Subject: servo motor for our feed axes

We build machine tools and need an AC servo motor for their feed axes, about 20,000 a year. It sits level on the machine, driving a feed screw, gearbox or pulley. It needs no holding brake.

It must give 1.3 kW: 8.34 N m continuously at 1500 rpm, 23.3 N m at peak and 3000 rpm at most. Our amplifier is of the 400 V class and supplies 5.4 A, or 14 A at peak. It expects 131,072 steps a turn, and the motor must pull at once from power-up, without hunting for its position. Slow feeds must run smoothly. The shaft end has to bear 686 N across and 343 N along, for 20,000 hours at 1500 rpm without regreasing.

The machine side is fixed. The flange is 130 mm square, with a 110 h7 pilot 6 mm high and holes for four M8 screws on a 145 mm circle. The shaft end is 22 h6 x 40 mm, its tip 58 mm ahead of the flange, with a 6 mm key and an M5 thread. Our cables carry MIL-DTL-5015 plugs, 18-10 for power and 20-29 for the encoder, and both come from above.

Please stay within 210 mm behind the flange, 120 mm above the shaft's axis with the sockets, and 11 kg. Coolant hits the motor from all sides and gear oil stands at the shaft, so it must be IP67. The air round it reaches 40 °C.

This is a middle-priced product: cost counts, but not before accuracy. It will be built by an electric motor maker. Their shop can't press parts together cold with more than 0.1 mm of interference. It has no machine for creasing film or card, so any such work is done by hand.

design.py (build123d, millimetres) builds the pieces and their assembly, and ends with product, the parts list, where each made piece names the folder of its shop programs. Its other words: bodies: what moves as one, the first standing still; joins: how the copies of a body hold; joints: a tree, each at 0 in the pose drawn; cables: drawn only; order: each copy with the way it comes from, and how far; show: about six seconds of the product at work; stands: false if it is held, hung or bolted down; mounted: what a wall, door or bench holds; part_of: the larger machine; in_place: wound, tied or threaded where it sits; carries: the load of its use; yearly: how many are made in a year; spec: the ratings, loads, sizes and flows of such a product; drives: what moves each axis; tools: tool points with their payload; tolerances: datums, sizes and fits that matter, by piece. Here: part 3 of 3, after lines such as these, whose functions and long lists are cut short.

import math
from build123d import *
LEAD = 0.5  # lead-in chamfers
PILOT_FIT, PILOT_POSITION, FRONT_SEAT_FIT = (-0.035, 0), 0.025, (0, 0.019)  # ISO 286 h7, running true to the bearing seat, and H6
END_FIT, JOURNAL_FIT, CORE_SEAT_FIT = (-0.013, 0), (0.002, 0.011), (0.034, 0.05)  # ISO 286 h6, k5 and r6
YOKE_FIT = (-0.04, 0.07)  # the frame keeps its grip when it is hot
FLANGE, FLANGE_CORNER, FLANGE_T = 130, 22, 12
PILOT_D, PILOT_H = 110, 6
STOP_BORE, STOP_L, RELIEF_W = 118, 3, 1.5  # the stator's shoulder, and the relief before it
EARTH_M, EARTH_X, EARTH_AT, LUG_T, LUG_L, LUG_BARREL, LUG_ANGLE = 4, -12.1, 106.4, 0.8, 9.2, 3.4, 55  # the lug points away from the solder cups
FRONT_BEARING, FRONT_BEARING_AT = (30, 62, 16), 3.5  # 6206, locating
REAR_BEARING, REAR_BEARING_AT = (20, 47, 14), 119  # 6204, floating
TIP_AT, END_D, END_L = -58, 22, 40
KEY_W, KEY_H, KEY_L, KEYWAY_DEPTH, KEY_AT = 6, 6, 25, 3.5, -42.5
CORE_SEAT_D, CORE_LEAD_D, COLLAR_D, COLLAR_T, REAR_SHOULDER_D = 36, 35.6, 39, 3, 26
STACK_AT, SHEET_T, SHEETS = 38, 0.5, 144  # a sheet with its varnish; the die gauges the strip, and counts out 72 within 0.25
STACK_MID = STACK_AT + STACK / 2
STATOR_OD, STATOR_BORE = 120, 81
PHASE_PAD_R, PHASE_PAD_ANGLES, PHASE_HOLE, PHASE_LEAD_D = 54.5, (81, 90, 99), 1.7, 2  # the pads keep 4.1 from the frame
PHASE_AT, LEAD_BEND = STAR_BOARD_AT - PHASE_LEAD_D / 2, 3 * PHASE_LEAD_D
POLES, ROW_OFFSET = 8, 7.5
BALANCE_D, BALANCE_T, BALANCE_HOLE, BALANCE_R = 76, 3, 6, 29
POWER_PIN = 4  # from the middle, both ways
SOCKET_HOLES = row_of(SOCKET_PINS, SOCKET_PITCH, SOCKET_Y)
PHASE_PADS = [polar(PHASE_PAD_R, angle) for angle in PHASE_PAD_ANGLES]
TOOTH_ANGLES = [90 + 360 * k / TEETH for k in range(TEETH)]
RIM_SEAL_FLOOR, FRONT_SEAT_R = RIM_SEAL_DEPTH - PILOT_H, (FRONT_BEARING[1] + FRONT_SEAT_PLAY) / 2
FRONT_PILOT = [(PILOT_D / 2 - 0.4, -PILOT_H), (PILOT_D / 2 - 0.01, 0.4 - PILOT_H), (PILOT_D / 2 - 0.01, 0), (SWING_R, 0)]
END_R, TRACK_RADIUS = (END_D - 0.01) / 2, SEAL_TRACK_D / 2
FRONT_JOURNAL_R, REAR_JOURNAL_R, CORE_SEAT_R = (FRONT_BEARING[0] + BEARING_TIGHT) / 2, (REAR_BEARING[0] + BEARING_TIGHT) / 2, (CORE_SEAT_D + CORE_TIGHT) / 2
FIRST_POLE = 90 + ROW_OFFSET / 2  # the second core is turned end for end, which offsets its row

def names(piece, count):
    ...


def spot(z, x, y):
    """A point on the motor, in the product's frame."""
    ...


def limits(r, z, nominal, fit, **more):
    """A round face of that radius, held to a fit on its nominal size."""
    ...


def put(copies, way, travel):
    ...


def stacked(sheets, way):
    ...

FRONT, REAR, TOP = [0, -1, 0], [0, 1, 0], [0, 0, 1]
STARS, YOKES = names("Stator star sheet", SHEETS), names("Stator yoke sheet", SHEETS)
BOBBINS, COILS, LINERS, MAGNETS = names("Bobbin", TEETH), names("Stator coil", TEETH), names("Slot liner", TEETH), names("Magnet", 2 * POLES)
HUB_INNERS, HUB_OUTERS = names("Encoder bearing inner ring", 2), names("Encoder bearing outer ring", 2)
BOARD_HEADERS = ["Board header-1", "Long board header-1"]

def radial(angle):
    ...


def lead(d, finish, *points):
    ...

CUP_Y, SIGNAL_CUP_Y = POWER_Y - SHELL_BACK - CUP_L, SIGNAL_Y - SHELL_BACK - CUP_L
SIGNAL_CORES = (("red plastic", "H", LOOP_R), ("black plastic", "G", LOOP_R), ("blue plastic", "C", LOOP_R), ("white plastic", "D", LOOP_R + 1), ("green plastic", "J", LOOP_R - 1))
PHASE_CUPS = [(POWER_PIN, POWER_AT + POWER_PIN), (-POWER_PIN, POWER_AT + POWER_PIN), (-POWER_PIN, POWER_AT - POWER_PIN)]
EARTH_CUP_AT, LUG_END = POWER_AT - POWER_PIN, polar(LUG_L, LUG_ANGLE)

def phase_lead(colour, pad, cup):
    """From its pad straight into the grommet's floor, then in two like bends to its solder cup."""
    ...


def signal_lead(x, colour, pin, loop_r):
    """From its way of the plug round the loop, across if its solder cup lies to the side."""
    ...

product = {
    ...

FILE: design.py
    "tolerances": {
        "Front shield": {"features": [limits(FRONT_PILOT[1][0], -PILOT_H / 2, PILOT_D, PILOT_FIT, position=PILOT_POSITION),
                                      limits(FRONT_SEAT_R, FRONT_BEARING_AT + FRONT_BEARING[2] / 2, FRONT_BEARING[1], FRONT_SEAT_FIT)]},
        "Shaft": {"datums": [[CORE_SEAT_R, 0, STACK_MID]],
                  "features": [limits(END_R, KEY_AT, END_D, END_FIT),
                               limits(FRONT_JOURNAL_R, FRONT_BEARING_AT + FRONT_BEARING[2] / 2, FRONT_BEARING[0], JOURNAL_FIT),
                               limits(CORE_SEAT_R, STACK_MID, CORE_SEAT_D, CORE_SEAT_FIT),
                               limits(REAR_JOURNAL_R, REAR_BEARING_AT + REAR_BEARING[2] / 2, REAR_BEARING[0], JOURNAL_FIT)]},
        "Rotor core": {"features": [{"at": [CORE_SEAT_D / 2, 0, 0], "size": "H7"}]},
        "Balance disc": {"features": [{"at": [CORE_SEAT_D / 2, 0, BALANCE_T / 2], "size": "H7"}]},
        "Stator yoke sheet": {"features": [limits(STATOR_OD / 2, SHEET_T / 2, STATOR_OD, YOKE_FIT)]},
    },

    "bodies": {
        "stator": ["Frame-1"],
        "rotor": ["Shaft-1", "Shaft key-1", "Rotor key-1", *names("Rotor core", 2), *names("Balance disc", 2), *MAGNETS, "Magnet wrap-1", "Front bearing inner ring-1", "Rear bearing inner ring-1", "Circlip-1",
                  "Encoder coupling-1", *names("Coupling screw", 2), "Encoder shaft-1", "Code disk-1", *HUB_INNERS],
    },
    "joins": [
        # The sheets are bonded by their baking varnish
        *[[a, b, "glue"] for sheets in (STARS, YOKES) for a, b in zip(sheets, sheets[1:])],
        # The yoke, 150 K warmer and so 0.07 clear of every tooth, slides up the bobbins' ramps until the mandrel's plate sets it flush with the star.
        *[[star, yoke, "glue"] for star, yoke in zip(STARS[5::11], YOKES[5::11])],
        *[[yoke, "Frame-1", "press"] for yoke in YOKES[:-round(RELIEF_W / SHEET_T)]],  # the frame is shrunk on all but those in its relief
        *[[coil, bobbin, "tie"] for coil, bobbin in zip(COILS, BOBBINS)],
        *[[liner, bobbin, "glue"] for liner, bobbin in zip(LINERS, BOBBINS)],
        *[[piece, "Stator potting-1", "glue"] for piece in (*COILS, *BOBBINS, YOKES[0], YOKES[-1], "Connection board-1", "Frame-1")],
        *[[coil, "Connection board-1", "solder"] for coil in COILS],
        *[[core, "Shaft-1", "press"] for core in names("Rotor core", 2) + names("Balance disc", 2)],
        *[[magnet, f"Rotor core-{k // POLES + 1}", "glue"] for k, magnet in enumerate(MAGNETS)],
        *[["Magnet wrap-1", magnet, "glue"] for magnet in MAGNETS],
        ["Balance disc-2", "Rotor core-2", "glue"],
        ["Shaft key-1", "Shaft-1", "press"],  # tight on its flanks only, in a keyway P9, and drawn size for size
        ["Front bearing inner ring-1", "Shaft-1", "press"],
        ["Rear bearing inner ring-1", "Shaft-1", "press"],
        ["Bearing O-ring-1", "Rear bearing outer ring-1", "press"],  # it grips against turning, and lets the ring slide endwise under the wave washer
        ["Cover O-ring-1", "Bearing cover-1", "press"],
        ["Lead grommet-1", "Frame-1", "press"],
        ["Circlip-1", "Shaft-1", "snap"],
        ["Oil seal-1", "Bearing cover-1", "press"],
        ["Nameplate-1", "Frame-1", "glue"],
        ["Nameplate film-1", "Nameplate-1", "glue"],
        # The encoder's bearings are slid on; a weight of 15 N on the front inner ring preloads both against the spacer while the adhesive cures
        *[[ring, "Encoder shaft-1", "glue"] for ring in HUB_INNERS],
        *[[ring, "Encoder housing-1", "glue"] for ring in HUB_OUTERS],
        # The disk is nudged in its play, under a microscope and turning in these bearings, until its centring ring runs within 0.005; then light cures the adhesive.
        # The 30 arc seconds that are left are measured against a master, and stored in the controller.
        ["Code disk-1", "Encoder shaft-1", "glue"],
        *[[dowel, "Encoder housing-1", "press"] for dowel in names("Detector dowel", 2)],  # m6 in H7, and drawn size for size
        *[[header, board, "solder"] for header in BOARD_HEADERS for board in ("Detector board-1", "Encoder main board-1")],
        ["Encoder LED-1", "Encoder main board-1", "solder"],
        ["Lead socket-1", "Encoder main board-1", "solder"],
        ["Lead plug-1", "Lead socket-1", "press"],  # held by its contacts and friction lock, and drawn size for size
    ],
    "joints": [{"name": "shaft", "type": "hinge", "on": "stator", "moves": "rotor", "at": spot(0, 0, 0), "axis": FRONT}],
    # 100 V a 1000 rpm between the leads; 8.34 N m within 5.4 A and 23.3 N m at 14 A; 3000 rpm at most.
    "drives": [{"joint": "shaft", "by": ["Stator coil-1", "Magnet-1"], "rated": 8.34, "peak": 23.3, "speed": 18000, "brake": False}],
    "tools": [{"on": "Shaft-1", "at": spot(TIP_AT, 0, 0), "payload_kg": 70}],
    "carries": [{"on": ["Shaft-1"], "newtons": 686}, {"on": ["Shaft-1"], "newtons": 343, "way": REAR}],
    # Rails, both from the amplifier in its cabinet, which also holds the fuses, the overload trip, the stop circuit and the dynamic brake:
    #   400 V three-phase, 5.4 A rated, 14 A peak: power receptacle A, B, C - three leads of 1.25 mm2 - connection board - coils U, V, W; D - the shell, and earth lead - lug on the frame
    #   5 V, 0.15 A: encoder receptacle H, G - encoder lead - main board - two headers - detector board, which regulates the light source; C, D carry the data, J the frame ground
    # There is no brake, fan or thermistor.
    # The four power leads are cut 25 longer, so that they can be soldered with the receptacle lifted out, and are drawn without that slack
    "cables": [
        *map(phase_lead, ("red plastic", "white plastic", "blue plastic"), PHASE_PADS, PHASE_CUPS),
        lead(PHASE_LEAD_D, "green plastic", ((EARTH_AT - LUG_END[1], EARTH_X + LUG_END[0], FLANGE / 2 + LUG_BARREL / 2), [-LUG_END[0] / LUG_L, -LUG_END[1] / LUG_L, 0]),
             ((EARTH_CUP_AT - 2 * LEAD_BEND + LEAD, POWER_PIN - LEAD_BEND, FLANGE / 2 + LUG_BARREL / 2 - 0.3), radial(0)),
             ((EARTH_CUP_AT - LEAD_BEND + LEAD, POWER_PIN, FLANGE / 2 + PHASE_LEAD_D / 2), REAR), ((EARTH_CUP_AT, POWER_PIN, CUP_Y), TOP)),
        # The encoder's lead lies in a loop, which lets the cover be drawn off before the plug is pulled
        *[signal_lead(x, *core) for (x, _), core in zip(SOCKET_HOLES, SIGNAL_CORES)],
    ],
    "order": [
        {"group": "star", "steps": [{"put": [STARS[0]]}, *stacked(STARS[1:], REAR)]},
        {"group": "yoke", "steps": [{"put": [YOKES[0]]}, *stacked(YOKES[1:], REAR)]},
        *[{"group": f"pole {k + 1}", "steps": [{"put": [BOBBINS[k]]}, {"put": [COILS[k]], "in_place": "wound"}, put(LINERS[k], radial(angle), 20)]} for k, angle in enumerate(TOOTH_ANGLES)],
        {"group": "wound stator", "steps": [
            {"put": ["@star"]},
            *[put(f"@pole {k + 1}", radial(angle), 20) for k, angle in enumerate(TOOTH_ANGLES)],
            put("@yoke", FRONT, 90),
            put("Connection board-1", REAR, 10)]},
        {"group": "rotor", "steps": [
            {"put": ["Shaft-1"]},
            put("Balance disc-1", FRONT, 175),
            put("Rotor key-1", TOP, 15),
            put("Rotor core-1", FRONT, 175),
            put("Rotor core-2", FRONT, 140),
            put("Balance disc-2", FRONT, 100),
            *[put(magnet, radial(FIRST_POLE + 360 * k / POLES if k < POLES else 180 - FIRST_POLE - 360 * k / POLES), 10) for k, magnet in enumerate(MAGNETS)],
            {"put": ["Magnet wrap-1"], "in_place": "wound"},
            put(["Rear bearing inner ring-1", "Rear bearing outer ring-1"], REAR, 30),
            put("Encoder coupling-1", REAR, 15),
            put(names("Coupling screw", 2), TOP, 10),  # the rear one stays half a turn slack: it clocks the encoder's flat, and is tightened through the key hole
            put("Retainer plate-1", FRONT, 90),
            put(["Front bearing inner ring-1", "Front bearing outer ring-1"], FRONT, 85),
            put("Circlip-1", FRONT, 70)]},
        {"group": "sealed cover", "steps": [{"put": ["Bearing cover-1"]}, put("Oil seal-1", FRONT, 15)]},
        {"group": "sealed front shield", "steps": [{"put": ["Front shield-1"]}, put("Frame O-ring-1", REAR, 10)]},
        {"group": "drive end", "steps": [{"put": ["@rotor"]}, put("@sealed front shield", FRONT, 85), put("Bearing shim-1", FRONT, 70), put("@sealed cover", FRONT, 70),
                                         put(names("Bearing cover screw", 3), FRONT, 35), put("Cover O-ring-1", FRONT, 60)]},
        {"group": "rear end", "steps": [{"put": ["Rear shield-1"]}, put("Frame O-ring-2", FRONT, 20), put("Wave washer-1", FRONT, 20), put("Bearing O-ring-1", FRONT, 15)]},
        {"group": "detector", "steps": [{"put": ["Detector board-1"]}, put(BOARD_HEADERS, REAR, 5)]},
        {"group": "main board", "steps": [{"put": ["Encoder main board-1"]}, put("Encoder LED-1", FRONT, 8), put("Lead socket-1", REAR, 8)]},
        {"group": "spindle", "steps": [{"put": ["Encoder shaft-1"]}, put([HUB_INNERS[1], HUB_OUTERS[1]], FRONT, 25), put("Encoder bearing spacer-1", FRONT, 20),
                                       put([HUB_INNERS[0], HUB_OUTERS[0]], FRONT, 15)]},
        {"group": "encoder", "steps": [
            {"put": ["Encoder housing-1"]},
            put(names("Detector dowel", 2), REAR, 10),
            put("@detector", REAR, 5),
            put(names("Detector screw", 2), REAR, 20),
            put("@spindle", REAR, 35),
            put("Code disk-1", REAR, 15),
            put("Dust ring-1", REAR, 20),
            put("@main board", REAR, 15),
            put(names("Main board screw", 4), REAR, 25)]},
        {"put": ["Frame-1"]},
        put("Stator lock screw-1", TOP, 15),
        put("@wound stator", FRONT, 115),
        put("Lead grommet-1", TOP, 10),
        {"put": ["Stator potting-1"], "in_place": "poured"},
        put("@rear end", REAR, 25),
        put(names("Rear shield screw", 4), REAR, 25),
        put("@drive end", FRONT, 150),
        put(names("Front shield screw", 4), FRONT, 35),
        put("Earth lug-1", TOP, 10),
        put("Earth washer-1", TOP, 10),
        put("Earth screw-1", TOP, 15),
        put("Pedestal gasket-1", TOP, 10),
        put("Pedestal-1", TOP, 10),
        put("Power receptacle gasket-1", TOP, 10),
        put("Power receptacle-1", TOP, 20),
        put(names("Pedestal screw", 4), TOP, 55),
        put("@encoder", REAR, 20),
        put(names("Encoder washer", 4), REAR, 45),
        put(names("Encoder screw", 4), REAR, 50),
        put("Lead plug-1", TOP, 20),
        put("Cover gasket-1", REAR, 45),
        put("Encoder cover-1", REAR, 50),
        put(names("Encoder cover screw", 4), REAR, 55),
        put("Encoder receptacle gasket-1", TOP, 10),
        put("Encoder receptacle-1", TOP, 20),
        put(names("Encoder receptacle screw", 4), TOP, 35),
        put("Nameplate-1", TOP, 10),
        put("Nameplate film-1", TOP, 10),
        put("Shaft key-1", TOP, 10),
    ],
    "show": [{"move": {"shaft": 90}, "seconds": 0.8}, {"move": {"shaft": 180}, "seconds": 0.8}, {"move": {"shaft": -90}, "seconds": 1.2},
             {"move": {"shaft": 0}, "seconds": 0.7}, {"move": {"shaft": 1080}, "seconds": 2.5, "steady": True}],
    "spec": {"size": [243, 130, 174], "grams": 9600, "volts": 400, "watts": 1300, "ip": 67,
             "mates": [["Front shield-1", "PCD 145"], ["Shaft-1", "M5"]],
             "loads": [{"joint": "shaft", "newton_metres": 23.3}]},
}
